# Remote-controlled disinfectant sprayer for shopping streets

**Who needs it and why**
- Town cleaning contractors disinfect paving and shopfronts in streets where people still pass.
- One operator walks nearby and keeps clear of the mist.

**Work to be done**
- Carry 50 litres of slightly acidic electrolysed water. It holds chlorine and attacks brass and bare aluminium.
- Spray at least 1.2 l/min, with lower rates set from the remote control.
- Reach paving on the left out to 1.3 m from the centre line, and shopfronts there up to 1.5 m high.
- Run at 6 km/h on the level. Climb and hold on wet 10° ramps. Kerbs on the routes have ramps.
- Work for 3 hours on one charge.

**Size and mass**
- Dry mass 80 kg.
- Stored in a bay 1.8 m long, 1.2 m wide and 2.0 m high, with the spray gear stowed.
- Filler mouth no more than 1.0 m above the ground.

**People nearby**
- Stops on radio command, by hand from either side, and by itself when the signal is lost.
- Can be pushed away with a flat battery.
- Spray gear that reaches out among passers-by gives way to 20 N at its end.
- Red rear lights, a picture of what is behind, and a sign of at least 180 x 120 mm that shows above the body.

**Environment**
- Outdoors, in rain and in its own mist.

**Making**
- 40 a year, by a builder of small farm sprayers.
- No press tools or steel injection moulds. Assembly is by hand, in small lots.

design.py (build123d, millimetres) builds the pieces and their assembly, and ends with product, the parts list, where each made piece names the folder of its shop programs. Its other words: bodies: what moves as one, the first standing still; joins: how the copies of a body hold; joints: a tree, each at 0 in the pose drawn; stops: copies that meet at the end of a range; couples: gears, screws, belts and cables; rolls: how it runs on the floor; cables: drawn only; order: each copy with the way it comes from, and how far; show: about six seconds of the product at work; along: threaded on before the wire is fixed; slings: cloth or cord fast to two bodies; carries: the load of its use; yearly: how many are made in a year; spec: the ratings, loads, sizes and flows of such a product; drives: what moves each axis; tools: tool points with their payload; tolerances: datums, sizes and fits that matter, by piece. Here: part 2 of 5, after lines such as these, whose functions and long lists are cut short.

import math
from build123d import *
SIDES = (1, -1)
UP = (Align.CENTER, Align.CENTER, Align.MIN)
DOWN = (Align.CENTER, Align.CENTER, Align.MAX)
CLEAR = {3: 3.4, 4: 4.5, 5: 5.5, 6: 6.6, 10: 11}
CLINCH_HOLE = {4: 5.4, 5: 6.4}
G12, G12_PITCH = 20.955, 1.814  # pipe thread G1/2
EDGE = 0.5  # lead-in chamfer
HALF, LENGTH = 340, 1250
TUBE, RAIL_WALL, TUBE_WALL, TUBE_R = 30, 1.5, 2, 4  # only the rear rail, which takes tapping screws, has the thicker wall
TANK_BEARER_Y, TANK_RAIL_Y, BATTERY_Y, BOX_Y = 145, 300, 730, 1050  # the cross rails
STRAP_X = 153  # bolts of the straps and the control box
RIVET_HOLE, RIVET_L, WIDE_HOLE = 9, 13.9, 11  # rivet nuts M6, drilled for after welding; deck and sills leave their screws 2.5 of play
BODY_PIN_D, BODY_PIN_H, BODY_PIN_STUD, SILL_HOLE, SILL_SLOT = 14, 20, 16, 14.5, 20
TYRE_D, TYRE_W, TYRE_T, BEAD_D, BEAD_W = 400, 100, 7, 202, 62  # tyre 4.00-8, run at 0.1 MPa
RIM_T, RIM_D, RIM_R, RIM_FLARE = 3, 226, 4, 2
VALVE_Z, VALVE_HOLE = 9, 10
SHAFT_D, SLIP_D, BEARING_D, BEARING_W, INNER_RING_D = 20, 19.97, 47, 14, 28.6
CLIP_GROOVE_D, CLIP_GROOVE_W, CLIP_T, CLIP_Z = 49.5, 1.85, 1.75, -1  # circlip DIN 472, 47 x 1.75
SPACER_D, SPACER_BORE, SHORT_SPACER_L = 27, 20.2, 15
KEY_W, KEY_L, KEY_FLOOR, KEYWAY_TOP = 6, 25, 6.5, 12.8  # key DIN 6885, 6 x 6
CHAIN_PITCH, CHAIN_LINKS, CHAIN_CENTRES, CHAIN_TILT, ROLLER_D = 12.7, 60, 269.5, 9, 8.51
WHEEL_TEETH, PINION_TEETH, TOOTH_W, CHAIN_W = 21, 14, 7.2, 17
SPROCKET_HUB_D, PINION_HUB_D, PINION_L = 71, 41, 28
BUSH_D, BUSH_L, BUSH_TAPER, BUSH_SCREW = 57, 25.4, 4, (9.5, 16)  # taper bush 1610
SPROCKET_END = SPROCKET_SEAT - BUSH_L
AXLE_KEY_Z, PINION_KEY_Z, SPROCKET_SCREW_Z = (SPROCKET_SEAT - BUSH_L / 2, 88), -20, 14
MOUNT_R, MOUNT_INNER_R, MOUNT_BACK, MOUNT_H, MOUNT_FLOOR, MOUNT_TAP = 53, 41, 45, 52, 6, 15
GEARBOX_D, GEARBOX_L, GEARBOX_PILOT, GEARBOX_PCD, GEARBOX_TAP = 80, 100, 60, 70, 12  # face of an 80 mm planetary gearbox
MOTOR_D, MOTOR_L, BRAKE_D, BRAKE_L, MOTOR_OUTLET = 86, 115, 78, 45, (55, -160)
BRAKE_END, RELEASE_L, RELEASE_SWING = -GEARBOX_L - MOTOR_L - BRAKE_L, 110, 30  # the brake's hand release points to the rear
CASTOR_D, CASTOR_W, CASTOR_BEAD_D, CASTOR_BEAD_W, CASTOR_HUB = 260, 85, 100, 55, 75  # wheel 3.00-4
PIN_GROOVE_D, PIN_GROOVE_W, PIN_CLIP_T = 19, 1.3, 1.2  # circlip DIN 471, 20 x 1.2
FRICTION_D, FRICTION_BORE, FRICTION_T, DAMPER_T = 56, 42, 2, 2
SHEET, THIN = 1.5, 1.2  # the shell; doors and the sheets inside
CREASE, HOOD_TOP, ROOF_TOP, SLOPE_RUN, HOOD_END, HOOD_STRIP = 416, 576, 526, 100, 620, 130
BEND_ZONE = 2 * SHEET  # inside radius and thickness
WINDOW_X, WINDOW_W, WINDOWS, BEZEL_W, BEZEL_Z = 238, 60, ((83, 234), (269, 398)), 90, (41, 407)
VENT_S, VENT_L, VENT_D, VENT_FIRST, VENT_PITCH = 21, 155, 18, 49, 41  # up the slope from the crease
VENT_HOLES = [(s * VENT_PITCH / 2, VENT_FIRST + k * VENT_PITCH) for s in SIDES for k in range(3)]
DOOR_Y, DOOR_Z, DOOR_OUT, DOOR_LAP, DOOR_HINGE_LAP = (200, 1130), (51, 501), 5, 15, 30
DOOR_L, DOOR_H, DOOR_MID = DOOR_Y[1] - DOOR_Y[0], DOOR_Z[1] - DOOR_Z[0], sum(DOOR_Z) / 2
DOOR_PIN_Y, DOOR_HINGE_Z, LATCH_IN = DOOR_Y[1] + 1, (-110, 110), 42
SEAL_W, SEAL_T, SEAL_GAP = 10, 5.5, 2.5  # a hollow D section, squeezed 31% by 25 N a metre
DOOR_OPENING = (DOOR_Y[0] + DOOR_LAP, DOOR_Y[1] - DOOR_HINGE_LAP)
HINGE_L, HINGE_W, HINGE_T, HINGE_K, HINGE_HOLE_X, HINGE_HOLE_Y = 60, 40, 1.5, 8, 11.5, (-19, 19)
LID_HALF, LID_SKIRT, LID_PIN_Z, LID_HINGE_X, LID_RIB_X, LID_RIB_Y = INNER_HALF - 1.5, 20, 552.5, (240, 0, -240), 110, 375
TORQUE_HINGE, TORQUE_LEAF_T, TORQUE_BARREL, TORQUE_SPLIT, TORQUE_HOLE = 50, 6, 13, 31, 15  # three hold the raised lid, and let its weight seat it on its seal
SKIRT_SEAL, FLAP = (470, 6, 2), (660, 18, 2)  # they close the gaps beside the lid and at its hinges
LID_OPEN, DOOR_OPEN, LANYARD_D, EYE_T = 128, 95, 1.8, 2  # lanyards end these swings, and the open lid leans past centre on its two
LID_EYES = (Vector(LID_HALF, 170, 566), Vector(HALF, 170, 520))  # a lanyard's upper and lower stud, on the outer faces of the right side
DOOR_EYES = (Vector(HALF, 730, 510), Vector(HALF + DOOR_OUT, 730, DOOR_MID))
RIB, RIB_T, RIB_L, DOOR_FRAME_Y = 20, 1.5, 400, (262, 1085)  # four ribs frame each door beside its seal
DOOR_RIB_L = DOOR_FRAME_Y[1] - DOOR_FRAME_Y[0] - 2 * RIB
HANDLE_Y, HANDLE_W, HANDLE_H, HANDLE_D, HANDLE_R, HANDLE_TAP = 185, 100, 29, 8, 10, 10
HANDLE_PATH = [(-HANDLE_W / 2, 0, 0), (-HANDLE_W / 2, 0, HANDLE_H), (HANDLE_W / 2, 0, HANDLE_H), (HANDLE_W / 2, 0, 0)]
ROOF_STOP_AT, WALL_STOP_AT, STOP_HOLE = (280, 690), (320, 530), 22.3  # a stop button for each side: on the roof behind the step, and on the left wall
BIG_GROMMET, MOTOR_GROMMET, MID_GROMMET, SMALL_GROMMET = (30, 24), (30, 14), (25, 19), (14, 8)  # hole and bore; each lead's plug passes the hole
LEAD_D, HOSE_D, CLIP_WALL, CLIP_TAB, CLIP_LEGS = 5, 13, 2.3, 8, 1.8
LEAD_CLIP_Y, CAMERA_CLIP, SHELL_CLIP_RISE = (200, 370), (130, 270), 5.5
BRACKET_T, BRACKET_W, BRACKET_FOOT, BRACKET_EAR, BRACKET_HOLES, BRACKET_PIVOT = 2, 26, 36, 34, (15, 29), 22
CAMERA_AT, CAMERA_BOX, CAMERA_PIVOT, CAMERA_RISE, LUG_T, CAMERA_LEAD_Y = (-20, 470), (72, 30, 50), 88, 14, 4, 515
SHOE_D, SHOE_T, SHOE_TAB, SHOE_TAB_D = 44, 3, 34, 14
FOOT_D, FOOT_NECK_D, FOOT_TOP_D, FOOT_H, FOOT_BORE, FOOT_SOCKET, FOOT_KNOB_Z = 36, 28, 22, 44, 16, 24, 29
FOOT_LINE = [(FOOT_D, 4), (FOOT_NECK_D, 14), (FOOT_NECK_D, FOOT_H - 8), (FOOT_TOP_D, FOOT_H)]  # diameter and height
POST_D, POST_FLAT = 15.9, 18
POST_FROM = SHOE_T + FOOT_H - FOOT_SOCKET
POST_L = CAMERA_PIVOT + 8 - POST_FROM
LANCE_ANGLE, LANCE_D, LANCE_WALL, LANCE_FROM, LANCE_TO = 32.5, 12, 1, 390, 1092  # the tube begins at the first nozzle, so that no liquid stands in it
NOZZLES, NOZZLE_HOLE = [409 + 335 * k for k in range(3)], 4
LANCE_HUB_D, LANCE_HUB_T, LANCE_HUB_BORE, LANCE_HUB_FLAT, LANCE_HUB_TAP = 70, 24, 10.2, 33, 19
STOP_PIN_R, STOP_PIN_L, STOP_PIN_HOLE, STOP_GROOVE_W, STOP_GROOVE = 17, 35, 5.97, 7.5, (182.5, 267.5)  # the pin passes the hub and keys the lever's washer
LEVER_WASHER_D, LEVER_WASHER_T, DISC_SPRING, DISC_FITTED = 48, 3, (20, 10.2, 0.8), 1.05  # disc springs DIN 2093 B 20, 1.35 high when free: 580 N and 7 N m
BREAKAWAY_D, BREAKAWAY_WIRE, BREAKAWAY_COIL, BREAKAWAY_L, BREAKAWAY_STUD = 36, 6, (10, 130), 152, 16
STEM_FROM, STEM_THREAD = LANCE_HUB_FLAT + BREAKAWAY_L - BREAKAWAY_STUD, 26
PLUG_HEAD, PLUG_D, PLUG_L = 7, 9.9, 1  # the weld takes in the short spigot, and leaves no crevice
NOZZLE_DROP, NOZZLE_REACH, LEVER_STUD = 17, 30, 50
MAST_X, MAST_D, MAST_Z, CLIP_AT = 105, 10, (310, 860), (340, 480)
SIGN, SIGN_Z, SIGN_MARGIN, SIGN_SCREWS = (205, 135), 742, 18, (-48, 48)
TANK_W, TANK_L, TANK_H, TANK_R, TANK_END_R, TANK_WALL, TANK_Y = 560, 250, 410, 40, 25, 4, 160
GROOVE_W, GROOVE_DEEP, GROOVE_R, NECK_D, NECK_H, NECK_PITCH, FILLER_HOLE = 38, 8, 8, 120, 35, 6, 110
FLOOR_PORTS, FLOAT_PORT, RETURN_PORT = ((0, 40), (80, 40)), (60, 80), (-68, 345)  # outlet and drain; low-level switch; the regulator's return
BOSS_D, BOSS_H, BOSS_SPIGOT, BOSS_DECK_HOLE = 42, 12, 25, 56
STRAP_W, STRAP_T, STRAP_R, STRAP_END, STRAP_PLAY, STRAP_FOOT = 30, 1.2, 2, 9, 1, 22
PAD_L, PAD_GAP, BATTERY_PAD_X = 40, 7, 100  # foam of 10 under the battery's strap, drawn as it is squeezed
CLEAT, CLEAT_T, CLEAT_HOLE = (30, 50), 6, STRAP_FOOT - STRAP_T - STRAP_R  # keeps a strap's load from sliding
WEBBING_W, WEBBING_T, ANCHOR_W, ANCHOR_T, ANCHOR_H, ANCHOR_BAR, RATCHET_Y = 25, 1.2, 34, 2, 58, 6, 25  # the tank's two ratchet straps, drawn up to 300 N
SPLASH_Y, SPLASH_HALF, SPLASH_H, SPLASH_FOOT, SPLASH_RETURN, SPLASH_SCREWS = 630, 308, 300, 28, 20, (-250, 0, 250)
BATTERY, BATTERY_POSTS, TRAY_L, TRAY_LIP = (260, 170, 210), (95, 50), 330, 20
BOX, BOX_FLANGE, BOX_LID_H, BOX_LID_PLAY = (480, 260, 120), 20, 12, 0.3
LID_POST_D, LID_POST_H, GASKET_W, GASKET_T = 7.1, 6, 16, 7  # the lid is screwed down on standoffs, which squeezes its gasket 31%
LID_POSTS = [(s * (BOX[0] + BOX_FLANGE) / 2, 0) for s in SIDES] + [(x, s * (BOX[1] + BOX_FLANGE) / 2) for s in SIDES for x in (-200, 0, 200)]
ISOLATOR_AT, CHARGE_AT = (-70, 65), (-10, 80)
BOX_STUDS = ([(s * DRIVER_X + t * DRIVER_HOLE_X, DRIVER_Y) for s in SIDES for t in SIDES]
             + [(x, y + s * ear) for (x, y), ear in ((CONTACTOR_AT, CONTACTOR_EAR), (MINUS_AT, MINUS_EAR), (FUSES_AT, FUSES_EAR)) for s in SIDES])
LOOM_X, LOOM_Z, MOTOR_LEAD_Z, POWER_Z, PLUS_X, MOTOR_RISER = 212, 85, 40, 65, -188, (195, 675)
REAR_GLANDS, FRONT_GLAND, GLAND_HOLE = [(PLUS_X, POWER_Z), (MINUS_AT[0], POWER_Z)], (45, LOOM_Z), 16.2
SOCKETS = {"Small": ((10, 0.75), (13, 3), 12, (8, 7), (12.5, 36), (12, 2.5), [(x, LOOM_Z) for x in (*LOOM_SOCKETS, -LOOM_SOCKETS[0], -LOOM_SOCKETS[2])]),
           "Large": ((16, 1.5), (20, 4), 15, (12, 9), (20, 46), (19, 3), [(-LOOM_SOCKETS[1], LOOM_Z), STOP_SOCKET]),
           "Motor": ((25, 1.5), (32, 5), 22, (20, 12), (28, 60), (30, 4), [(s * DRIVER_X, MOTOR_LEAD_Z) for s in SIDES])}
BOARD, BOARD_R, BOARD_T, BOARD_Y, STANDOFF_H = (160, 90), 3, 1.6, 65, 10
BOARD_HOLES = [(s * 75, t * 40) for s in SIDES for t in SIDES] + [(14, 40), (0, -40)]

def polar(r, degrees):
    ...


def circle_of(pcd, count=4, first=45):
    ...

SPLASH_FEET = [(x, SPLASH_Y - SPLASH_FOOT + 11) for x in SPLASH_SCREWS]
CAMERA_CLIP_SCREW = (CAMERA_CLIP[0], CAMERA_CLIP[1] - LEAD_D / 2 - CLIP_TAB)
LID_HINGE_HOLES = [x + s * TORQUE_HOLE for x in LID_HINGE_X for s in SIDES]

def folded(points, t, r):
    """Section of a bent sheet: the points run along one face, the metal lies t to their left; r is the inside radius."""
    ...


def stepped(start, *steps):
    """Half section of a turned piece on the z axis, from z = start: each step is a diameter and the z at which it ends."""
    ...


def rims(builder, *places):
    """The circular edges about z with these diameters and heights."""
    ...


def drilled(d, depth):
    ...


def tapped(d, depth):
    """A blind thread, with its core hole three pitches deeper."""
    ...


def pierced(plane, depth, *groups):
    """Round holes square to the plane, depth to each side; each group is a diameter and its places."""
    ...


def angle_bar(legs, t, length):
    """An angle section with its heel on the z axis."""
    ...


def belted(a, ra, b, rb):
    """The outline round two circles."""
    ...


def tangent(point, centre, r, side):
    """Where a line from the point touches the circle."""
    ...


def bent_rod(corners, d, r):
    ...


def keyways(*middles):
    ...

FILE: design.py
def make_lid():
    """The hood's top, with its upper face on z = 0."""
    flat, drop = LID_HALF - BEND_ZONE - 0.5, LID_PIN_Z + 0.5 - HOOD_TOP
    with BuildPart() as lid:
        extrude(Plane.YZ * folded([(HOOD_END, drop), (HOOD_END, 0), (SLOPE_RUN, 0)], SHEET, SHEET), amount=flat, both=True)
        extrude(Plane.XZ.offset(-HOOD_STRIP - 4) * folded([(LID_HALF, -LID_SKIRT), (LID_HALF, 0), (-LID_HALF, 0), (-LID_HALF, -LID_SKIRT)], SHEET, SHEET),
                amount=HOOD_END - HOOD_STRIP - 4 - BEND_ZONE - 0.5, dir=(0, 1, 0))
        pierced(Plane.XY, 2 * SHEET, (CLEAR[5], [(s * HANDLE_W / 2, HANDLE_Y) for s in SIDES]), (CLEAR[6], [CAMERA_AT]), (SMALL_GROMMET[0], [(CAMERA_AT[0], CAMERA_LEAD_Y)]))
        pierced(Plane.XZ.offset(-HOOD_END), 2 * SHEET, (CLINCH_HOLE[5], [(x, LID_PIN_Z + TORQUE_HOLE - HOOD_TOP) for x in LID_HINGE_HOLES]))
        pierced(Plane.YZ, HALF, (4, [(LID_EYES[0].Y, LID_EYES[0].Z - HOOD_TOP)]))
    return lid.part


def make_door():
    """The outer face lies on z = 0, the hinges are at +x."""
    with BuildPart() as door:
        with BuildSketch():
            RectangleRounded(DOOR_L, DOOR_H, 8)
        extrude(amount=-THIN)
        with BuildSketch():
            with Locations((LATCH_IN - DOOR_L / 2, 0)):  # cut-out of a 19 mm cam lock
                Circle(9.6)
                Rectangle(20, 16.2, mode=Mode.INTERSECT)
        extrude(amount=-THIN, mode=Mode.SUBTRACT)
        pierced(Plane.XY, 2 * THIN, (CLINCH_HOLE[4], [(DOOR_PIN_Y - sum(DOOR_Y) / 2 - HINGE_HOLE_X, z + h) for z in DOOR_HINGE_Z for h in HINGE_HOLE_Y]),
                (4, [(DOOR_EYES[1].Y - sum(DOOR_Y) / 2, 0)]))
    return door.part


def make_hinge_packer():
    with BuildPart() as packer:
        with BuildSketch():
            RectangleRounded(HINGE_W / 2, HINGE_L, 2)
        extrude(amount=-DOOR_OUT)
        pierced(Plane.XY, 2 * DOOR_OUT, (CLEAR[5], [(0, h) for h in HINGE_HOLE_Y]))
    return packer.part


def make_panel_rib():
    with BuildPart() as rib:
        angle_bar((RIB, RIB), RIB_T, RIB_L)
    return rib.part


def make_door_rib():
    with BuildPart() as rib:
        angle_bar((RIB, RIB), RIB_T, DOOR_RIB_L)
    return rib.part


def make_window_plate():
    with BuildPart() as plate:
        with BuildSketch():
            RectangleRounded(BEZEL_W, BEZEL_Z[1] - BEZEL_Z[0], 5, align=(Align.CENTER, Align.MIN))
            for low, high in WINDOWS:
                with Locations((0, (low + high) / 2 - BEZEL_Z[0])):
                    RectangleRounded(WINDOW_W, high - low, 3, mode=Mode.SUBTRACT)
        extrude(amount=SHEET)
    return plate.part


def make_vent_plate():
    with BuildPart() as plate:
        with BuildSketch():
            RectangleRounded(BEZEL_W, VENT_L, 5, align=(Align.CENTER, Align.MIN))
        extrude(amount=SHEET)
        pierced(Plane.XY, 2 * SHEET, (VENT_D, VENT_HOLES))
    return plate.part


def make_handle():
    with BuildPart() as handle:
        bent_rod(HANDLE_PATH, HANDLE_D, HANDLE_R)
        with Locations(*[Location((s * HANDLE_W / 2, 0, 0), (180, 0, 0)) for s in SIDES]):
            tapped(5, HANDLE_TAP)
    return handle.part


def make_lamp_bracket():
    """The foot lies on z = 0 toward +x; the ear's face on x = 0 takes the lamp's end."""
    with BuildPart() as bracket:
        extrude(Plane.XZ * folded([(0, BRACKET_EAR), (0, 0), (BRACKET_FOOT, 0)], BRACKET_T, BRACKET_T), amount=BRACKET_W / 2, both=True)
        fillet(bracket.edges().filter_by(Axis.Z).group_by(Axis.X)[-1] + bracket.edges().filter_by(Axis.X).group_by(Axis.Z)[-1], 4)
        pierced(Plane.XY, 2 * BRACKET_T, (CLEAR[4], [(x, 0) for x in BRACKET_HOLES]))
        pierced(Plane.YZ, 2 * BRACKET_T, (CLEAR[5], [(0, BRACKET_PIVOT)]))
    return bracket.part


def make_camera_shoe():
    with BuildPart() as shoe:
        extrude(belted((0, 0), SHOE_D / 2, (SHOE_TAB, 0), SHOE_TAB_D / 2), amount=SHOE_T, dir=(0, 0, 1))
        Hole(CLEAR[6] / 2)
    return shoe.part


def make_camera_foot():
    with BuildPart() as foot:
        with BuildSketch(Plane.XZ):
            Polygon((0, 0), (FOOT_D / 2, 0), *[(d / 2, z) for d, z in FOOT_LINE], (0, FOOT_H), align=None)
        revolve(axis=Axis.Z)
        with Locations((0, 0, FOOT_H)):
            drilled(FOOT_BORE, FOOT_SOCKET)
        Hole(3)
        chamfer(rims(foot, (FOOT_BORE, FOOT_H)), EDGE)
        with Locations(Location((-FOOT_NECK_D / 2, 0, FOOT_KNOB_Z), (0, -90, 0))):
            drilled(5, FOOT_NECK_D / 2)
    return foot.part


def make_camera_post():
    """The camera's lug is clamped on the flat at its top."""
    with BuildPart() as post:
        Cylinder(POST_D / 2, POST_L, align=UP)
        chamfer(post.edges().filter_by(GeomType.CIRCLE), EDGE)
        with Locations((0, 0, POST_L)):
            Box(POST_D, 2 * POST_D, POST_FLAT, align=(Align.MAX, Align.CENTER, Align.MAX), mode=Mode.SUBTRACT)
        pierced(Plane.YZ, POST_D, (5, [(0, CAMERA_PIVOT - POST_FROM)]))
    return post.part


def make_mast():
    with BuildPart() as mast:
        Cylinder(MAST_D / 2, MAST_Z[1] - MAST_Z[0], align=UP)
        pierced(Plane.XZ, MAST_D, (CLEAR[3], [(0, SIGN_Z + z - MAST_Z[0]) for z in SIGN_SCREWS]))
    return mast.part


def make_sign():
    with BuildPart() as sign:
        with BuildSketch():
            with Locations((SIGN[0] / 2 - SIGN_MARGIN, 0)):
                RectangleRounded(*SIGN, 3)
        extrude(amount=SHEET)
        pierced(Plane.XY, 2 * SHEET, (CLEAR[3], [(0, z) for z in SIGN_SCREWS]))
    return sign.part


# Lance

def make_lance():
    """A wet boom along x, with a hole over each nozzle; the origin is its pivot."""
    with BuildPart() as lance:
        with BuildSketch(Plane.YZ.offset(LANCE_FROM)):
            Circle(LANCE_D / 2)
            Circle(LANCE_D / 2 - LANCE_WALL, mode=Mode.SUBTRACT)
        extrude(amount=LANCE_TO - LANCE_FROM)
        with Locations(*[(x, 0) for x in NOZZLES]):
            drilled(NOZZLE_HOLE, LANCE_D)
    return lance.part


def make_lance_plug():
    with BuildPart() as plug:
        revolve(stepped(-PLUG_L, (PLUG_D, 0), (LANCE_D, PLUG_HEAD)), Axis.Z)
        chamfer(rims(plug, (PLUG_D, -PLUG_L), (LANCE_D, PLUG_HEAD)), EDGE)
    return plug.part


def make_lance_stem():
    """Solid; its M12 end stands in the breakaway spring, and the tube is butt-welded on the other. z counts from the pivot."""
    with BuildPart() as stem:
        revolve(stepped(STEM_FROM, (LANCE_D, LANCE_FROM), (PLUG_D, LANCE_FROM + PLUG_L)), Axis.Z)
        chamfer(rims(stem, (PLUG_D, LANCE_FROM + PLUG_L)), EDGE)
        chamfer(rims(stem, (LANCE_D, STEM_FROM)), 1.2)
    return stem.part


def make_lance_hub():
    """The friction face lies on z = 0; the flat at +x takes the breakaway spring."""
    with BuildPart() as hub:
        Cylinder(LANCE_HUB_D / 2, LANCE_HUB_T, align=UP)
        Hole(LANCE_HUB_BORE / 2)
        chamfer(hub.edges().filter_by(GeomType.CIRCLE), EDGE)
        with BuildSketch():
            SlotArc(CenterArc((0, 0), STOP_PIN_R, STOP_GROOVE[0], STOP_GROOVE[1] - STOP_GROOVE[0], mode=Mode.PRIVATE), STOP_GROOVE_W)
            with Locations((LANCE_HUB_FLAT, 0)):
                Rectangle(LANCE_HUB_D, LANCE_HUB_D, align=(Align.MIN, Align.CENTER))
        extrude(amount=LANCE_HUB_T, both=True, mode=Mode.SUBTRACT)
        with Locations(Location((LANCE_HUB_FLAT, 0, LANCE_HUB_T / 2), (0, 90, 0))):
            tapped(12, LANCE_HUB_TAP)
    return hub.part


def make_lever_washer():
    """The stop pin keeps it from turning with the hub, so that the lance can't undo its lever."""
    with BuildPart() as washer:
        Cylinder(LEVER_WASHER_D / 2, LEVER_WASHER_T, align=UP)
        pierced(Plane.XY, 2 * LEVER_WASHER_T, (10.5, [(0, 0)]), (6.3, [(0, STOP_PIN_R)]))
    return washer.part


def make_friction_disc():
    with BuildPart() as disc:
        Cylinder(FRICTION_D / 2, FRICTION_T, align=UP)
        Hole(FRICTION_BORE / 2)
    return disc.part


# Tank

def tank_form(inset):
    """The tank's outside, or the face that lies inset under it: two strap grooves run round it."""
    ring = lambda less: (TANK_L - 2 * (inset + less), TANK_H - 2 * (inset + less), TANK_R - inset - less)
    floor = GROOVE_W / 2 + inset * math.tan(math.radians(22.5))
    with BuildPart() as form:
        middle = Plane.YZ.shift_origin((0, 0, TANK_H / 2))
        with BuildSketch(middle):
            RectangleRounded(*ring(GROOVE_DEEP))
        extrude(amount=STRAP_X + floor, both=True)
        for start, end in ((floor - STRAP_X, STRAP_X - floor), (STRAP_X + floor, TANK_W / 2 - inset), (inset - TANK_W / 2, -STRAP_X - floor)):
            with BuildPart() as band:
                with BuildSketch(middle.offset(start)):
                    RectangleRounded(*ring(0))
                extrude(amount=end - start)
                for x, k in ((start, 0), (end, -1)):
                    if abs(x) > STRAP_X + GROOVE_W:
                        fillet(band.faces().sort_by(Axis.X)[k].edges(), TANK_END_R - inset)
                    else:
                        chamfer(band.faces().sort_by(Axis.X)[k].edges(), GROOVE_DEEP)
        for half, r in ((floor, GROOVE_R + inset), (floor + GROOVE_DEEP, GROOVE_R - inset)):
            fillet([e for e in form.edges() if all(abs(abs(abs(v.X) - STRAP_X) - half) < 0.01 for v in e.vertices())], r)
    return form.part


def make_tank():
    """50 litres; the filler neck and four bosses are spin-welded into its holes."""
    with BuildPart() as tank:
        add(tank_form(0))
        add(tank_form(TANK_WALL), mode=Mode.SUBTRACT)
        pierced(Plane.XY.offset(TANK_H), 2 * TANK_WALL, (FILLER_HOLE, [(0, 0)]))
        pierced(Plane.XY, 2 * TANK_WALL, (BOSS_SPIGOT, FLOOR_PORTS))
        pierced(Plane.XZ.offset(-TANK_L / 2), 2 * TANK_WALL, (BOSS_SPIGOT, [FLOAT_PORT, RETURN_PORT]))
    return tank.part


def make_tank_boss():
    """Spin-welded on the tank's wall, at z = 0; tapped G1/2."""
    with BuildPart() as boss:
        revolve(stepped(-TANK_WALL, (BOSS_SPIGOT - 0.2, 0), (BOSS_D, BOSS_H)), Axis.Z)
        chamfer(rims(boss, (BOSS_D, BOSS_H)), 1)
        Hole(G12 / 2)
    return boss.part


def make_strap_cleat():
    with BuildPart() as cleat:
        angle_bar(CLEAT, CLEAT_T, STRAP_W)
        pierced(Plane.XZ, 2 * CLEAT_T, (CLEAR[6], [(CLEAT_HOLE, 0)]))
    return cleat.part


def make_splash_wall():
    """Parts the wet bay, with the lid's gaps over it, from the battery; its wet face lies on y = 0, and its foot is set in sealant."""
    relief = 2 * THIN + 0.5
    with BuildPart() as wall:
        extrude(Plane.YZ * folded([(-SPLASH_FOOT, 0), (THIN, 0), (THIN, SPLASH_H)], THIN, THIN), amount=SPLASH_HALF - relief, both=True)
        extrude(Plane.XY.offset(relief) * folded([(-SPLASH_HALF, SPLASH_RETURN), (-SPLASH_HALF, 0), (SPLASH_HALF, 0), (SPLASH_HALF, SPLASH_RETURN)], THIN, THIN),
                amount=SPLASH_H - relief, dir=(0, 0, 1))
        pierced(Plane.XY, 2 * THIN, (CLEAR[4], [(x, y - SPLASH_Y) for x, y in SPLASH_FEET]))
        pierced(Plane.XZ, 2 * THIN, (BIG_GROMMET[0], [(s * LOOM_X, LOOM_Z) for s in SIDES]), (CLINCH_HOLE[4], [CAMERA_CLIP_SCREW]))
    return wall.part


# Electrics

def make_battery_tray():
    half = BATTERY[1] / 2 + 2 * THIN + 0.5
    with BuildPart() as tray:
        extrude(Plane.YZ * folded([(-half, TRAY_LIP), (-half, 0), (half, 0), (half, TRAY_LIP)], THIN, THIN), amount=TRAY_L / 2, both=True)
        pierced(Plane.XY, 2 * THIN, (CLEAR[6], [(s * STRAP_X, 0) for s in SIDES]))
    return tray.part


def make_battery_strap():
    """A stainless band in the yz plane, with a bolt hole in each foot."""
    half, height = BATTERY[0] / 2 + STRAP_PLAY, BATTERY[2] + PAD_GAP
    foot = half + STRAP_FOOT
    with BuildPart() as band:
        line = [(-foot - STRAP_END, 0), (-half, 0), (-half, height), (half, height), (half, 0), (foot + STRAP_END, 0)]
        extrude(Plane.YZ * folded(line, STRAP_T, STRAP_R), amount=STRAP_W / 2, both=True)
        fillet(band.edges().filter_by(Axis.Z).group_by(Axis.Y)[0] + band.edges().filter_by(Axis.Z).group_by(Axis.Y)[-1], 4)
        pierced(Plane.XY, 2 * STRAP_T, (CLEAR[6], [(0, s * foot) for s in SIDES]))
    return band.part


def pan(length, width, height, flange=0):
    """A floor on z = 0 with four walls folded up, which close its corners; a flange folded outward from each closes a level rim."""
    # The corners and their reliefs are filled with sealant, which is left out
    zone = 2 * THIN
    top = height - zone if flange else height
    for plane, span, run, close, past in ((Plane.YZ, width / 2, length / 2, 0, flange), (Plane.XZ, length / 2, width / 2, THIN + 0.2, THIN - 0.2)):
        extrude(plane * folded([(-span, top), (-span, 0), (span, 0), (span, top)], THIN, THIN), amount=run - zone - 0.5, both=True)
        with BuildSketch(plane) as ears:
            with Locations(*[(s * (span - THIN / 2), top) for s in SIDES]):
                Rectangle(THIN, top - zone - THIN, align=(Align.CENTER, Align.MAX))
        extrude(ears.sketch, amount=run - close, both=True)
        if flange:
            for s in SIDES:
                line = [(s * (span + flange), height), (s * (span - THIN), height), (s * (span - THIN), top - zone)]
                extrude(plane * folded(line[::s], THIN, THIN), amount=run - close, both=True)
            with BuildSketch(plane) as ends:
                with Locations(*[(s * (span + (flange + THIN + 0.5) / 2), height) for s in SIDES]):
                    Rectangle(flange - THIN - 0.5, THIN, align=(Align.CENTER, Align.MAX))
            extrude(ends.sketch, amount=run + past, both=True)


def make_control_box():
    length, width, height = BOX
    with BuildPart() as box:
        pan(*BOX, BOX_FLANGE)
        pierced(Plane.XY, 2 * THIN, (CLEAR[6], [(s * STRAP_X, 0) for s in SIDES]), (4, BOX_STUDS), (4.2, [(x, BOARD_Y + y) for x, y in BOARD_HOLES]))
        pierced(Plane.XY.offset(height), 2 * THIN, (LID_POST_D, LID_POSTS))
        pierced(Plane.XZ.offset(width / 2), 2 * THIN, (GLAND_HOLE, REAR_GLANDS), *[(d + 0.2, places) for (d, pitch), *sizes, places in SOCKETS.values()])
        pierced(Plane.XZ.offset(-width / 2), 2 * THIN, (GLAND_HOLE, [FRONT_GLAND]))
        pierced(Plane.YZ.offset(-length / 2), 2 * THIN, (STOP_HOLE, [ISOLATOR_AT]))
        pierced(Plane.YZ.offset(length / 2), 2 * THIN, (20.2, [CHARGE_AT]))
    return box.part


def make_control_box_lid():
    more = 2 * (BOX_FLANGE + BOX_LID_PLAY + THIN)
    with BuildPart() as lid:
        pan(BOX[0] + more, BOX[1] + more, BOX_LID_H)
        pierced(Plane.XY, 2 * THIN, (CLEAR[5], LID_POSTS))
    return lid.part


def make_controller_board():
    with BuildPart() as board:
        with BuildSketch():
            RectangleRounded(*BOARD, BOARD_R)
        extrude(amount=BOARD_T)
        pierced(Plane.XY, 2 * BOARD_T, (3.2, BOARD_HOLES))
    return board.part


# Standard fasteners

CAP_HEADS = {4: (7, 4, 3), 5: (8.5, 5, 4), 6: (10, 6, 5)}  # diameter, height, key
BUTTON_HEADS = {3: (5.7, 1.65, 2), 4: (7.6, 2.2, 2.5), 5: (9.5, 2.75, 3), 6: (10.5, 3.3, 4), 10: (17.5, 5.5, 6)}
NUTS = {3: (5.5, 2.4, 4), 4: (7, 3.2, 5), 5: (8, 4.7, 6.2), 6: (10, 5.2, 7), 10: (16, 8.4, 11.4), 16: (24, 14.8, 19.6)}  # flats, height, height with insert
WASHERS = {4: (4.3, 9, 0.8), 5: (5.3, 10, 1), 6: (6.4, 12, 1.6), 16: (17, 30, 3)}  # bore, outside, thickness
BODY_WASHER = (6.4, 17, 3)
CLINCH_BODY, CLINCH_SHANK = {4: (7.9, 2), 5: (8.7, 2)}, 0.9


def hexagon(flats, z, height, mode=Mode.ADD):
    with BuildSketch(Plane.XY.offset(z)) as section:
        RegularPolygon(flats / 2, 6, major_radius=False)
    extrude(section.sketch, amount=height, mode=mode)


def rod(plane, d, start, end, mode=Mode.ADD):
    """A cylinder along the plane's normal."""
    with Locations(plane.offset(min(start, end))):
        Cylinder(d / 2, abs(end - start), align=UP, mode=mode)


def block(size, at, r=0, mode=Mode.ADD):
    """A box that stands on a point, with rounded upright edges."""
    with BuildSketch(Plane(at)) as outline:
        Rectangle(*size[:2])
        if r:
            fillet(outline.vertices(), r)
    extrude(outline.sketch, amount=size[2], mode=mode)


def make_cap_screw(d, length):
    head, height, key = CAP_HEADS[d]
    with BuildPart() as screw:
        revolve(stepped(-length, (d, 0), (head, height)), Axis.Z)
        hexagon(key, height / 2, height, Mode.SUBTRACT)
    return screw.part


def make_button_screw(d, length):
    head, height, key = BUTTON_HEADS[d]
    with BuildPart() as screw:
        with BuildSketch(Plane.XZ):
            with BuildLine():
                Polyline((0.7 * key, height), (0, height), (0, -length), (d / 2, -length), (d / 2, 0), (head / 2, 0), (head / 2, 0.15 * height))
                RadiusArc((head / 2, 0.15 * height), (0.7 * key, height), -0.6 * head)
            make_face()
        revolve(axis=Axis.Z)
        hexagon(key, 0.4 * height, height, Mode.SUBTRACT)
    return screw.part


def make_countersunk_screw(d, length):
    with BuildPart() as screw:
        Cone(d / 2, 1.12 * d, 0.62 * d, align=DOWN)
        Cylinder(d / 2, length, align=DOWN)
        hexagon(d - 2, -0.4 * d, d, Mode.SUBTRACT)
    return screw.part


def make_set_screw(d, length):
    with BuildPart() as screw:
        Cylinder(d / 2, length, align=DOWN)
        hexagon(d / 2, -3, 3, Mode.SUBTRACT)
    return screw.part


def make_hexagon_bolt(length):
    with BuildPart() as bolt:
        Cylinder(3, length, align=DOWN)
        hexagon(NUTS[6][0], 0, 4)
    return bolt.part


def make_flange_bolt():
    with BuildPart() as bolt:
        revolve(stepped(-20, (10, 0), (22.3, 1.5)), Axis.Z)
        hexagon(15, 1.5, 7.7)
    return bolt.part


def make_tapping_screw():
    with BuildPart() as screw:
        revolve(stepped(-9.5, (4.2, 0), (8, 3.4)), Axis.Z)
        chamfer(rims(screw, (4.2, -9.5)), 1.7)
        fillet(rims(screw, (8, 3.4)), 1.6)
        for size in ((4.4, 0.9, 2), (0.9, 4.4, 2)):
            block(size, (0, 0, 1.6), mode=Mode.SUBTRACT)
    return screw.part


def make_thumb_screw(length):
    with BuildPart() as screw:
        revolve(stepped(-length, (5, 0), (10, 7.5), (20, 11.5)), Axis.Z)
        with PolarLocations(10.3, 16):
            Cylinder(0.9, 12, align=UP, mode=Mode.SUBTRACT)
    return screw.part


def make_nut(d, locking=True):
    flats, height, overall = NUTS[d]
    with BuildPart() as nut:
        hexagon(flats, 0, height)
        if locking:
            Cylinder(0.46 * flats, overall, align=UP)
        Hole(d / 2)
    return nut.part


def make_panel_nut(d, flats, height):
    with BuildPart() as nut:
        hexagon(flats, 0, height)
        Hole(d / 2)
    return nut.part


def make_ring(bore, outside, height):
    """A washer, or one ring of a bearing."""
    with BuildPart() as ring:
        Cylinder(outside / 2, height, align=UP)
        Hole(bore / 2)
    return ring.part


def make_pin(d, length):
    with BuildPart() as pin:
        Cylinder(d / 2, length, align=UP)
        chamfer(pin.edges().group_by(Axis.Z)[-1], d / 10)
    return pin.part


def make_clinch_nut(d):
    with BuildPart() as nut:
        revolve(stepped(-CLINCH_SHANK, (CLINCH_HOLE[d], 0), CLINCH_BODY[d]), Axis.Z)
        Hole(d / 2)
    return nut.part


def make_rivet_nut():
    # The collar that it folds behind the wall is left out
    with BuildPart() as nut:
        revolve(stepped(-RIVET_L, (RIVET_HOLE, 0), (9.9, 0.6)), Axis.Z)
        revolve(stepped(-RIVET_L, (6, 6.5 - RIVET_L), (7.2, 0.6)), Axis.Z, mode=Mode.SUBTRACT)
    return nut.part


def make_body_pin():
    with BuildPart() as pin:
        revolve(stepped(-BODY_PIN_STUD, (6, 0), (BODY_PIN_D, 4)), Axis.Z)
        with Locations((0, 0, 4)):
            Cone(BODY_PIN_D / 2, 3.5, BODY_PIN_H - 4, align=UP)
        hexagon(4, BODY_PIN_H - 4, 4, Mode.SUBTRACT)
    return pin.part


def make_key():
    with BuildPart() as key:
        with BuildSketch():
            SlotOverall(KEY_L, KEY_W)
        extrude(amount=KEY_W)
    return key.part


def make_circlip():
    with BuildPart() as clip:
        with BuildSketch():
            Circle(CLIP_GROOVE_D / 2)
            with Locations((0, -0.9)):
                Circle(CLIP_GROOVE_D / 2 - 3.5, mode=Mode.SUBTRACT)
            with Locations(*[(s * 6.2, -20.6) for s in SIDES]):
                Circle(2.9)
                Circle(1.25, mode=Mode.SUBTRACT)
            Rectangle(7.3, CLIP_GROOVE_D, align=(Align.CENTER, Align.MAX), mode=Mode.SUBTRACT)
        extrude(amount=CLIP_T)
    return clip.part


def make_shaft_circlip():
    with BuildPart() as clip:
        with BuildSketch():
            with Locations((0, 0.6)):
                Circle(PIN_GROOVE_D / 2 + 2)
            with Locations(*[(s * 4, -10.8) for s in SIDES]):
                Circle(2.2)
                Circle(1, mode=Mode.SUBTRACT)
            Circle(PIN_GROOVE_D / 2, mode=Mode.SUBTRACT)
            Rectangle(3.8, PIN_GROOVE_D, align=(Align.CENTER, Align.MAX), mode=Mode.SUBTRACT)
        extrude(amount=PIN_CLIP_T)
    return clip.part


def make_shaft_seal(d, outside, width):
    """Its closed side lies on z = 0, toward the dirt."""
    with BuildPart() as seal:
        Cylinder(outside / 2, width, align=UP)
        Hole(d / 2)
        with BuildSketch(Plane.XY.offset(2)):
            Circle(outside / 2 - 1.5)
            Circle(d / 2 + 2, mode=Mode.SUBTRACT)
        extrude(amount=width, mode=Mode.SUBTRACT)
    return seal.part


def make_disc_spring():
    """Drawn as it is squeezed; its outer edge stands on z = 0."""
    outside, bore, t = DISC_SPRING
    with BuildPart() as disc:
        with BuildSketch(Plane.XZ):
            Polygon((outside / 2, 0), (outside / 2, t), (bore / 2 + 0.6, DISC_FITTED), (bore / 2, DISC_FITTED), (bore / 2, DISC_FITTED - t), (outside / 2 - 0.6, 0), align=None)
        revolve(axis=Axis.Z)
    return disc.part


def make_grommet(hole, bore, panel):
    # The inner flange, as wide as the outer one, is drawn folded as it passes the hole
    with BuildPart() as grommet:
        revolve(stepped(-panel - 2, (hole + 0.8, -panel), (hole, 0), (hole + 5, 2)), Axis.Z)
        fillet(rims(grommet, (hole + 5, 2)), 1)
        chamfer(rims(grommet, (hole + 0.8, -panel - 2)), 0.8)
        Hole(bore / 2)
    return grommet.part


def make_gland():
    with BuildPart() as gland:
        revolve(stepped(-8, (16, 0), (15.2, 5.5), (21, 25)), Axis.Z)
        chamfer(rims(gland, (21, 25)), 2.8)
        hexagon(19, 0, 3.5)
        Hole(5.1)
    return gland.part


def make_socket(kind):
    """Its flange seats on the wall's outer face, z = 0. The insert with its key and contacts is left out."""
    (d, pitch), flange, tail, (mate, deep) = SOCKETS[kind][:4]
    with BuildPart() as socket:
        revolve(stepped(-tail, (d, 0), flange), Axis.Z)
        rod(Plane.XY, mate, flange[1] - deep, flange[1], Mode.SUBTRACT)
    return socket.part


def make_plug(kind):
    """Drawn as it stands in its socket."""
    (_, face), _, (mate, deep), (d, length) = SOCKETS[kind][1:5]
    with BuildPart() as plug:
        revolve(stepped(face - deep + 1, (mate, face), (d, face + length / 3), (d - 1.5, face + length)), Axis.Z)
        chamfer(rims(plug, (d - 1.5, face + length)), 2)
    return plug.part


def make_tube_plug():
    bore = TUBE - 2 * RAIL_WALL
    with BuildPart() as plug:
        block((TUBE, TUBE, 4), (0, 0, 0), TUBE_R)
        fillet(plug.edges().group_by(Axis.Z)[-1], 1.6)
        block((bore, bore, 13), (0, 0, -13), TUBE_R - RAIL_WALL)
        block((bore - 4, bore - 4, 13), (0, 0, -13), mode=Mode.SUBTRACT)
    return plug.part


def make_p_clip(d, hole):
    """What it holds runs along y; the screw is at +x."""
    rise, reach = d / 2 + CLIP_WALL, d / 2 + CLIP_TAB
    with BuildPart() as clip:
        with BuildSketch(Plane.XZ):
            with Locations((0, rise)):
                Circle(rise)
            Rectangle(reach + 6, CLIP_LEGS, align=Align.MIN)
            with Locations((0, rise)):
                Circle(d / 2, mode=Mode.SUBTRACT)
        extrude(amount=6, both=True)
        pierced(Plane.XY, 2 * CLIP_LEGS, (hole, [(reach, 0)]))
    return clip.part


def make_shell_clip():
    """Its tape lies on z = 0; the lead runs along y."""
    with BuildPart() as clip:
        block((20, 20, 1.5), (0, 0, 0), 2)
        block((LEAD_D + 3, 8, SHELL_CLIP_RISE + LEAD_D / 2 + 1.5), (0, 0, 0))
        pierced(Plane.XZ, 4, (LEAD_D, [(0, SHELL_CLIP_RISE)]))
    return clip.part


def make_lanyard(length, upper, lower):
    """Hangs slack from its upper eye, at the origin; x points away from the wall."""
    x, z, tail = upper.X - lower.X, lower.Z - upper.Z, 8

    def loop(bottom):
        corners = [(0, -tail), (0, -16), (40, -30), (40, bottom), (20, bottom), (20, z - 60), (x, z - 25), (x, z - tail)]
        return FilletPolyline(*[(u, 0, v) for u, v in corners], radius=8, mode=Mode.PRIVATE)

    path = loop(z - 100 - (length - 2 * tail - loop(z - 100).length) / 2)
    with BuildPart() as lanyard:
        with BuildSketch(Plane.XY.offset(-tail)) as section:
            Circle(LANYARD_D / 2)
        sweep(section.sketch, path=path.wire())
        for eye in (Plane.YZ, Plane.YZ.offset(x).shift_origin((x, 0, z))):
            extrude(eye * belted((0, 0), 4.5, (0, -14), 2), amount=EYE_T / 2, both=True)
            pierced(eye, EYE_T, (4.3, [(0, 0)]))
    return lanyard.part


# Bought drive parts

def pitch_radius(teeth):
    return CHAIN_PITCH / 2 / math.sin(math.pi / teeth)


CHAIN_LEAN = math.degrees(math.asin((pitch_radius(WHEEL_TEETH) - pitch_radius(PINION_TEETH)) / CHAIN_CENTRES))
CHAIN_RUN = CHAIN_CENTRES * math.cos(math.radians(CHAIN_LEAN)) / CHAIN_PITCH  # in pitches
WHEEL_PHASE = 90 - CHAIN_LEAN
PINION_PHASE = WHEEL_PHASE + (CHAIN_RUN % 1 + 3) * 360 / PINION_TEETH  # its set screw faces the mount's open side


def chain_pins():
    """Clockwise from the top of the wheel sprocket."""
    wrap = PINION_TEETH * (0.5 - CHAIN_LEAN / 180)
    big, small, pinion = pitch_radius(WHEEL_TEETH), pitch_radius(PINION_TEETH), Vector(CHAIN_CENTRES, 0)
    for k in range(CHAIN_LINKS):
        if k < CHAIN_RUN:
            yield Vector(polar(big, WHEEL_PHASE)) + Vector(polar(k * CHAIN_PITCH, -CHAIN_LEAN))
        elif k < CHAIN_RUN + wrap:
            yield pinion + Vector(polar(small, WHEEL_PHASE - (k - CHAIN_RUN) * 360 / PINION_TEETH))
        elif k < 2 * CHAIN_RUN + wrap:
            yield pinion + Vector(polar(small, -WHEEL_PHASE)) - Vector(polar((k - CHAIN_RUN - wrap) * CHAIN_PITCH, CHAIN_LEAN))
        else:
            yield Vector(polar(big, WHEEL_PHASE + (CHAIN_LINKS - k) * 360 / WHEEL_TEETH))


def make_chain():
    pins = list(chain_pins())
    links = [((a + b) / 2, (b - a).length, math.degrees(math.atan2(b.Y - a.Y, b.X - a.X))) for a, b in zip(pins, pins[1:] + pins[:1])]
    with BuildPart() as chain:
        for first, height, inside, outside in ((0, 11.8, 3.9, 5.65), (1, 10.8, 5.65, 7.25)):  # inner and outer plates
            with BuildSketch() as plates:
                for middle, length, turn in links[first::2]:
                    with Locations(middle):
                        SlotCenterToCenter(length, height, rotation=turn)
            extrude([Pos(0, 0, z) * face for z in (inside, -outside) for face in plates.faces()], amount=outside - inside, dir=(0, 0, 1))
        with Locations(*pins):
            Cylinder(ROLLER_D / 2, 8)
            Cylinder(2.2, CHAIN_W)
    return chain.part

def toothed(teeth, hub_d, length):
    """The teeth are centred on z = 0, with a gap at +x; the hub points to +z."""
    r, seat = pitch_radius(teeth), ROLLER_D / 2 + 0.05
    with BuildSketch(Plane.XY.offset(-TOOTH_W / 2)) as outline:
        Circle(r + 2.5)
        with PolarLocations(r, teeth):
            Circle(seat, mode=Mode.SUBTRACT)
            Polygon(polar(seat, -115), (3, -6.2), (3, 6.2), polar(seat, 115), align=None, mode=Mode.SUBTRACT)
    extrude(outline.sketch, amount=TOOTH_W)
    Cylinder(hub_d / 2, length - TOOTH_W / 2, align=UP)


def keyed_bore(d):
    Hole(d / 2)
    Box(KEYWAY_TOP, KEY_W, 2 * PINION_L, align=(Align.MIN, Align.CENTER, Align.CENTER), mode=Mode.SUBTRACT)


def bush_form(mode):
    """The taper bush's cone, and its two screws, which lie half in the sprocket."""
    with Locations((0, 0, -TOOTH_W / 2)):
        Cone(BUSH_D / 2, BUSH_D / 2 - BUSH_L * math.tan(math.radians(BUSH_TAPER)), BUSH_L, align=UP, mode=mode)
        with Locations(*[(0, s * (BUSH_D / 2 - 1)) for s in SIDES]):
            Cylinder(BUSH_SCREW[0] / 2, BUSH_SCREW[1], align=UP, mode=mode)


def make_wheel_sprocket():
    with BuildPart() as sprocket:
        toothed(WHEEL_TEETH, SPROCKET_HUB_D, BUSH_L)
        bush_form(Mode.SUBTRACT)
    return sprocket.part


def make_taper_bush():
    """Slit opposite its keyway; drawn shut on the axle, it carries the reversing torque, and the key only backs it."""
    with BuildPart() as bush:
        bush_form(Mode.ADD)
        keyed_bore(SLIP_D)
        Box(BUSH_D, 1.5, 2 * BUSH_L, align=(Align.MAX, Align.CENTER, Align.CENTER), mode=Mode.SUBTRACT)
        with BuildSketch(Plane.XY.offset(-TOOTH_W / 2)):
            with Locations(*[(0, s * (BUSH_D / 2 - 1)) for s in SIDES]):
                RegularPolygon(2.5, 6, major_radius=False)
        extrude(amount=5, mode=Mode.SUBTRACT)
    return bush.part


def make_pinion():
    with BuildPart() as pinion:
        toothed(PINION_TEETH, PINION_HUB_D, PINION_L)
        keyed_bore(SHAFT_D)
        rod(Plane.YZ.shift_origin((0, 0, SPROCKET_SCREW_Z)), 6, 0, PINION_HUB_D, Mode.SUBTRACT)
    return pinion.part


def make_gearbox():
    """The face lies on z = 0 and the output points to +z."""
    with BuildPart() as gearbox:
        revolve(stepped(-GEARBOX_L, (GEARBOX_D - 4, -62), (GEARBOX_D - 2, -22), (GEARBOX_D, 0), (GEARBOX_PILOT - 0.05, 3)), Axis.Z)
        block((MOTOR_D, MOTOR_D, 16), (0, 0, -GEARBOX_L), 14)
        rod(Plane.XY, 25.1, -30, 3, Mode.SUBTRACT)
        with Locations(*circle_of(GEARBOX_PCD)):
            drilled(6, GEARBOX_TAP)
    return gearbox.part


def make_gearbox_shaft():
    with BuildPart() as shaft:
        revolve(stepped(-MOUNT_H - 29.95, (25, SPROCKET_END - SHORT_SPACER_L), (SLIP_D, -5)), Axis.Z)
        chamfer(rims(shaft, (SLIP_D, -5)), EDGE)
        keyways(PINION_KEY_Z)
    return shaft.part


def make_motor():
    with BuildPart() as motor:
        block((MOTOR_D, MOTOR_D, MOTOR_L), (0, 0, -GEARBOX_L - MOTOR_L), 22)
        for turn in (0, 90, 180, 270):  # cooling grooves
            with Locations(Rot(0, 0, turn) * Pos(MOTOR_D / 2, 0, -GEARBOX_L - MOTOR_L / 2)):
                with GridLocations(0, 9, 1, 4):
                    Box(5, 4, MOTOR_L - 30, mode=Mode.SUBTRACT)
        rod(Plane.YZ.shift_origin((0, 0, MOTOR_OUTLET[1])), 20, 30, MOTOR_OUTLET[0])
    return motor.part


def make_brake():
    with BuildPart() as brake:
        revolve(stepped(BRAKE_END - 6, (16, BRAKE_END - 4.1), (10, BRAKE_END), (BRAKE_D, BRAKE_END + BRAKE_L)), Axis.Z)
        fillet(rims(brake, (BRAKE_D, BRAKE_END)), 5)
        for s in SIDES:  # the lever's stops
            rod(Plane(Vector(-28, s * 11).rotate(Axis.Z, -s * RELEASE_SWING / 2)), 6, BRAKE_END - 4, BRAKE_END)
    return brake.part


def make_brake_lever():
    """Turned to its other stop, its cam lifts the armature and stays there, so that the vehicle can be pushed."""
    arm = Plane((0, 0, BRAKE_END - 2.05), x_dir=(*polar(1, 180 - RELEASE_SWING / 2), 0), z_dir=(0, 0, 1))
    with BuildPart() as lever:
        with BuildSketch(arm):
            Circle(15)
            Rectangle(RELEASE_L - 35, 16, align=(Align.MIN, Align.CENTER))
            Circle(5.03, mode=Mode.SUBTRACT)
        extrude(amount=2, both=True)
        rod(Plane(arm.origin, z_dir=arm.x_dir), 18, RELEASE_L - 40, RELEASE_L)
    return lever.part


def tyre(d, width, bead, between, blocks):
    """A pneumatic tyre about z, with a block tread."""
    middle, tall = (d + bead) / 4, (d - bead) / 4
    r = 0.94 * tall
    with BuildPart() as cover:
        with BuildSketch(Plane.XZ):
            with Locations((middle, 0)):
                RectangleRounded(2 * tall, width, r)
            with Locations((bead / 2 + 10, 0)):
                RectangleRounded(20, between, RIM_R)
                Rectangle(22, between - 26, mode=Mode.SUBTRACT)
            with Locations(*[(bead / 2 + 4, s * between) for s in SIDES]):
                Rectangle(16, between, mode=Mode.SUBTRACT)
            with Locations((middle, 0)):
                RectangleRounded(2 * (tall - TYRE_T), width - 1.4 * TYRE_T, r - TYRE_T, mode=Mode.SUBTRACT)
            for s in SIDES:
                for turn in (7, 25, 43):
                    with Locations(Vector(d / 2 - r, s * (width / 2 - r)) + Vector(polar(r, s * turn))):
                        Rectangle(0.7 * TYRE_T, 2.5, rotation=s * turn, mode=Mode.SUBTRACT)
        revolve(axis=Axis.Z)
        if blocks:  # notches in both shoulders
            with Locations(*[Rot(0, 0, (k + 0.5 + s / 4) * 360 / blocks) * Pos(d / 2 - r, 0, s * (width / 2 - r)) * Rot(0, -42 * s, 0) * Pos(r, 0) for s in SIDES for k in range(blocks)]):
                Box(TYRE_T, 7, width / 2, mode=Mode.SUBTRACT)
    return cover.part


def inner_tube(d, width, bead):
    middle, tall, wide = (d + bead) / 4, (d - bead) / 4 - TYRE_T - 0.4, width / 2 - 0.7 * TYRE_T - 0.4
    with BuildPart() as tube:
        rod(Plane.YZ.shift_origin((0, 0, VALVE_Z)), 8, bead / 2 - 14, bead / 2 + 10)  # bent valve
        rod(Plane((bead / 2 - 10, 0, 0)), 7.6, VALVE_Z, 35)
        for less, mode in ((0, Mode.ADD), (2, Mode.SUBTRACT)):
            with BuildSketch(Plane.XZ):
                with Locations((middle, 0)):
                    RectangleRounded(2 * (tall - less), 2 * (wide - less), 0.94 * tall - less)
            revolve(axis=Axis.Z, mode=mode)
    return tube.part


def make_rear_tyre():
    return tyre(TYRE_D, TYRE_W, BEAD_D, BEAD_W, 30)


def make_rear_tube():
    return inner_tube(TYRE_D, TYRE_W, BEAD_D)


def make_castor_tyre():
    return tyre(CASTOR_D, CASTOR_W, CASTOR_BEAD_D, CASTOR_BEAD_W, 0)


def make_castor_tube():
    return inner_tube(CASTOR_D, CASTOR_W, CASTOR_BEAD_D)


def make_castor_rim():
    half, hub = CASTOR_BEAD_W / 2, CASTOR_HUB / 2 - 1
    with BuildPart() as rim:
        revolve(stepped(-half - 2.5, (CASTOR_BEAD_D + 22, -half), (CASTOR_BEAD_D, half), (CASTOR_BEAD_D + 22, half + 2.5)), Axis.Z)
        for s in SIDES:
            rod(Plane.XY, CASTOR_BEAD_D - 5, 2 * s, hub * s, Mode.SUBTRACT)
        Cylinder(BEARING_D / 2 + 2.5, 2 * hub)
        Hole(BEARING_D / 2 - 2)
        for s in SIDES:
            rod(Plane.XY, BEARING_D + 0.1, (hub - BEARING_W) * s, hub * s, Mode.SUBTRACT)
        with BuildSketch():
            with Locations(*circle_of(78)):  # rim bolts
                RegularPolygon(7.5, 6)
        extrude(amount=8, both=True)
        rod(Plane.YZ.shift_origin((0, 0, VALVE_Z)), 9, CASTOR_BEAD_D / 2 - 6, CASTOR_BEAD_D, Mode.SUBTRACT)
    return rim.part


def make_castor_bearings():
    half = CASTOR_HUB / 2
    with BuildPart() as bearings:
        revolve(stepped(-half, (25, 1 - half), (BEARING_D, 1 + BEARING_W - half), (25, half - 1 - BEARING_W), (BEARING_D, half - 1), (25, half)), Axis.Z)
        Hole(SHAFT_D / 2)
    return bearings.part


# Bought fittings

def make_hinge_leaf(side):
    """Open flat on z = 0, with the pin along y; the fixed leaf, at -x, holds the pin."""
    knuckle, pitch, inner = Plane.XZ.shift_origin((0, 0, HINGE_K / 2)), HINGE_L / 5, HINGE_K / 2 + 0.2
    with BuildPart() as leaf:
        block((HINGE_W / 2 - inner, HINGE_L, HINGE_T), (side * (HINGE_W / 2 + inner) / 2, 0, 0))
        for k in (-1, 1) if side > 0 else (-2, 0, 2):
            half = pitch / 2 - 0.08 * (side > 0)
            block((inner, 2 * half, HINGE_T), (side * inner / 2, k * pitch, 0))
            rod(knuckle, HINGE_K, k * pitch - half, k * pitch + half)
        rod(knuckle, 4.06 if side > 0 else 4, -HINGE_L / 2, HINGE_L / 2, Mode.SUBTRACT if side > 0 else Mode.ADD)
        pierced(Plane.XY, 2 * HINGE_T, (CLEAR[4], [(side * HINGE_HOLE_X, y) for y in HINGE_HOLE_Y]))
    return leaf.part


def make_torque_leaf(side):
    """Lies like the other hinge; the friction cartridge is in the barrel."""
    barrel, half, inner = Plane.XZ.shift_origin((0, 0, TORQUE_BARREL / 2)), TORQUE_HINGE / 2, TORQUE_BARREL / 2 + 0.3
    low, high = (TORQUE_SPLIT - half + 0.1, half) if side > 0 else (-half, TORQUE_SPLIT - half)
    with BuildPart() as leaf:
        block((half - inner, TORQUE_HINGE, TORQUE_LEAF_T), (side * (half + inner) / 2, 0, 0))
        fillet(leaf.edges().filter_by(Axis.Z).group_by(Axis.X)[-1 if side > 0 else 0], 3)
        block((inner, high - low, TORQUE_LEAF_T), (side * inner / 2, (low + high) / 2, 0))
        rod(barrel, TORQUE_BARREL, -high, -low)
        rod(barrel, 6.04 if side > 0 else 6, -half, half, Mode.SUBTRACT if side > 0 else Mode.ADD)
        with Locations(*[(side * TORQUE_HOLE, s * TORQUE_HOLE, TORQUE_LEAF_T) for s in SIDES]):
            CounterSinkHole(2.65, 5.6, counter_sink_angle=90)
    return leaf.part


def make_lock_barrel():
    with BuildPart() as barrel:
        Cylinder(9.5, 16, align=DOWN)
        Box(19, 16, 32, mode=Mode.INTERSECT)
        Cone(11.5, 10.5, 2.5, align=UP)
        Hole(6.55)
    return barrel.part


def make_lock_plug():
    """The cranked cam points to +x and lies behind the wall."""
    grip = -DOOR_OUT - SHEET
    with BuildPart() as plug:
        revolve(stepped(-21.5, (8, -18.2), (16, -16.2), (13, 2.5)), Axis.Z)
        with BuildSketch(Plane.XZ):
            Polygon((0, -18.2), (15, -18.2), (15, grip - 2.5), (35, grip - 2.5), (35, grip), (13, grip), (13, -16.2), (0, -16.2), align=None)
        extrude(amount=7.5, both=True)
        with BuildSketch(Plane.YZ.offset(15)):  # its ramps draw the door onto the seal
            for s in SIDES:
                Polygon((2 * s, grip), (7.5 * s, grip), (7.5 * s, grip - 2), align=None)
        extrude(amount=20, dir=(1, 0, 0), mode=Mode.SUBTRACT)
        with BuildSketch(Plane.XZ):
            Polygon((30, grip), (35, grip), (35, grip - 2), align=None)
        extrude(amount=7.5, both=True, mode=Mode.SUBTRACT)
        block((2.3, 7.8, 14), (0, 0, -10), mode=Mode.SUBTRACT)
    return plug.part


def make_door_seal():
    # The hollow section is drawn solid
    length, height = DOOR_OPENING[1] - DOOR_OPENING[0] + 2 * SEAL_GAP, DOOR_H - 2 * (DOOR_LAP - SEAL_GAP)
    with BuildPart() as seal:
        block((length + 2 * SEAL_W, height + 2 * SEAL_W, SEAL_T), (0, 0, -SEAL_T), 24)
        block((length, height, SEAL_T), (0, 0, -SEAL_T), 24 - SEAL_W, Mode.SUBTRACT)
    return seal.part


def make_foam_pad(length, width, height):
    with BuildPart() as pad:
        Box(length, width, height, align=UP)
    return pad.part


def make_hinge_flap():
    """Its upper half, at +y, is stuck inside the lid's flange; the lip on its lower half presses on the roof's step."""
    with BuildPart() as flap:
        Box(*FLAP, align=UP)
        block((FLAP[0], 4, 0.5), (0, 2 - FLAP[1] / 2, -0.5))
    return flap.part


def make_box_gasket():
    with BuildPart() as gasket:
        for more, mode in ((BOX_FLANGE + GASKET_W, Mode.ADD), (BOX_FLANGE - GASKET_W, Mode.SUBTRACT)):
            block((BOX[0] + more, BOX[1] + more, GASKET_T), (0, 0, 0), mode=mode)
        pierced(Plane.XY, GASKET_T, (LID_POST_D + 0.4, LID_POSTS))
    return gasket.part


ANCHOR_Y = TANK_RAIL_Y - TANK_Y - CLEAT_HOLE + CLEAT_T  # an anchor's back lies on its cleat


def make_tank_strap():
    """Webbing in the yz plane, taut over the floor of the tank's groove, with a sewn loop at each end."""
    r, top, bar = TANK_R - GROOVE_DEEP, TANK_H - GROOVE_DEEP, CLEAT_T + ANCHOR_H
    start = Vector(ANCHOR_Y, bar + 4)
    leg = tangent(start, (TANK_L / 2 - TANK_R, TANK_H - TANK_R), r, 1) - start
    corner = start + leg * (top - start.Y) / leg.Y
    with BuildPart() as strap:
        extrude(Plane.YZ * folded([(-start.X, start.Y), (-corner.X, top), (corner.X, top), (start.X, start.Y)], WEBBING_T, r), amount=WEBBING_W / 2, both=True)
        for s in SIDES:
            block((WEBBING_W, ANCHOR_T + 2 * WEBBING_T, 2 * ANCHOR_BAR + 2), (0, s * (ANCHOR_Y + ANCHOR_T / 2), bar - ANCHOR_BAR - WEBBING_T))
            block((WEBBING_W, ANCHOR_T, ANCHOR_BAR), (0, s * (ANCHOR_Y + ANCHOR_T / 2), bar - ANCHOR_BAR), mode=Mode.SUBTRACT)
    return strap.part


def make_strap_anchor():
    """Its foot lies on z = 0 toward +y."""
    with BuildPart() as anchor:
        extrude(Plane.YZ * folded([(0, ANCHOR_H), (0, 0), (CLEAT[0] - CLEAT_T, 0)], ANCHOR_T, ANCHOR_T), amount=ANCHOR_W / 2, both=True)
        block((WEBBING_W + 1, 3 * ANCHOR_T, 4), (0, 0, ANCHOR_H - ANCHOR_BAR - 4), mode=Mode.SUBTRACT)
        pierced(Plane.XY, 2 * ANCHOR_T, (CLEAR[6], [(0, CLEAT_HOLE - CLEAT_T)]))
    return anchor.part


def make_strap_ratchet():
    with BuildPart() as ratchet:
        with BuildSketch(Plane.YZ):
            Polygon((-50, 0), (50, 0), (50, 32), (15, 32), (-50, 24), align=None)
        extrude(amount=ANCHOR_W / 2, both=True)
        block((ANCHOR_W - 5, 100, 32), (0, 0, 2), mode=Mode.SUBTRACT)
        for y, z, d in ((32, 17, 22), (-43, 17, 11)):  # spool and grip
            rod(Plane.YZ.shift_origin((0, y, z)), d, -ANCHOR_W / 2, ANCHOR_W / 2)
    return ratchet.part


def make_breakaway_spring():
    """The close-wound coil is drawn as a tube."""
    with BuildPart() as spring:
        rod(Plane.XY, BREAKAWAY_D, *BREAKAWAY_COIL)
        Hole(BREAKAWAY_D / 2 - BREAKAWAY_WIRE)
    return spring.part


def make_breakaway_stud():
    with BuildPart() as stud:
        revolve(stepped(-BREAKAWAY_STUD, (12, BREAKAWAY_COIL[0]), (BREAKAWAY_D - 2 * BREAKAWAY_WIRE, BREAKAWAY_COIL[0] + 2 * BREAKAWAY_WIRE)), Axis.Z)
        hexagon(19, 0, BREAKAWAY_COIL[0])
    return stud.part


def make_breakaway_socket():
    with BuildPart() as socket:
        rod(Plane.XY, BREAKAWAY_D - 2 * BREAKAWAY_WIRE, BREAKAWAY_COIL[1] - 2 * BREAKAWAY_WIRE, BREAKAWAY_COIL[1])
        hexagon(19, BREAKAWAY_COIL[1], BREAKAWAY_L - BREAKAWAY_COIL[1])
        rod(Plane.XY, 12, BREAKAWAY_L - BREAKAWAY_STUD - 3, BREAKAWAY_L, Mode.SUBTRACT)
    return socket.part


def make_lever_stud():
    with BuildPart() as stud:
        revolve(stepped(-LEVER_STUD, (10, 0), (16, 8), (13.6, 17)), Axis.Z)
        chamfer(rims(stud, (10, -LEVER_STUD)), 1)
    return stud.part
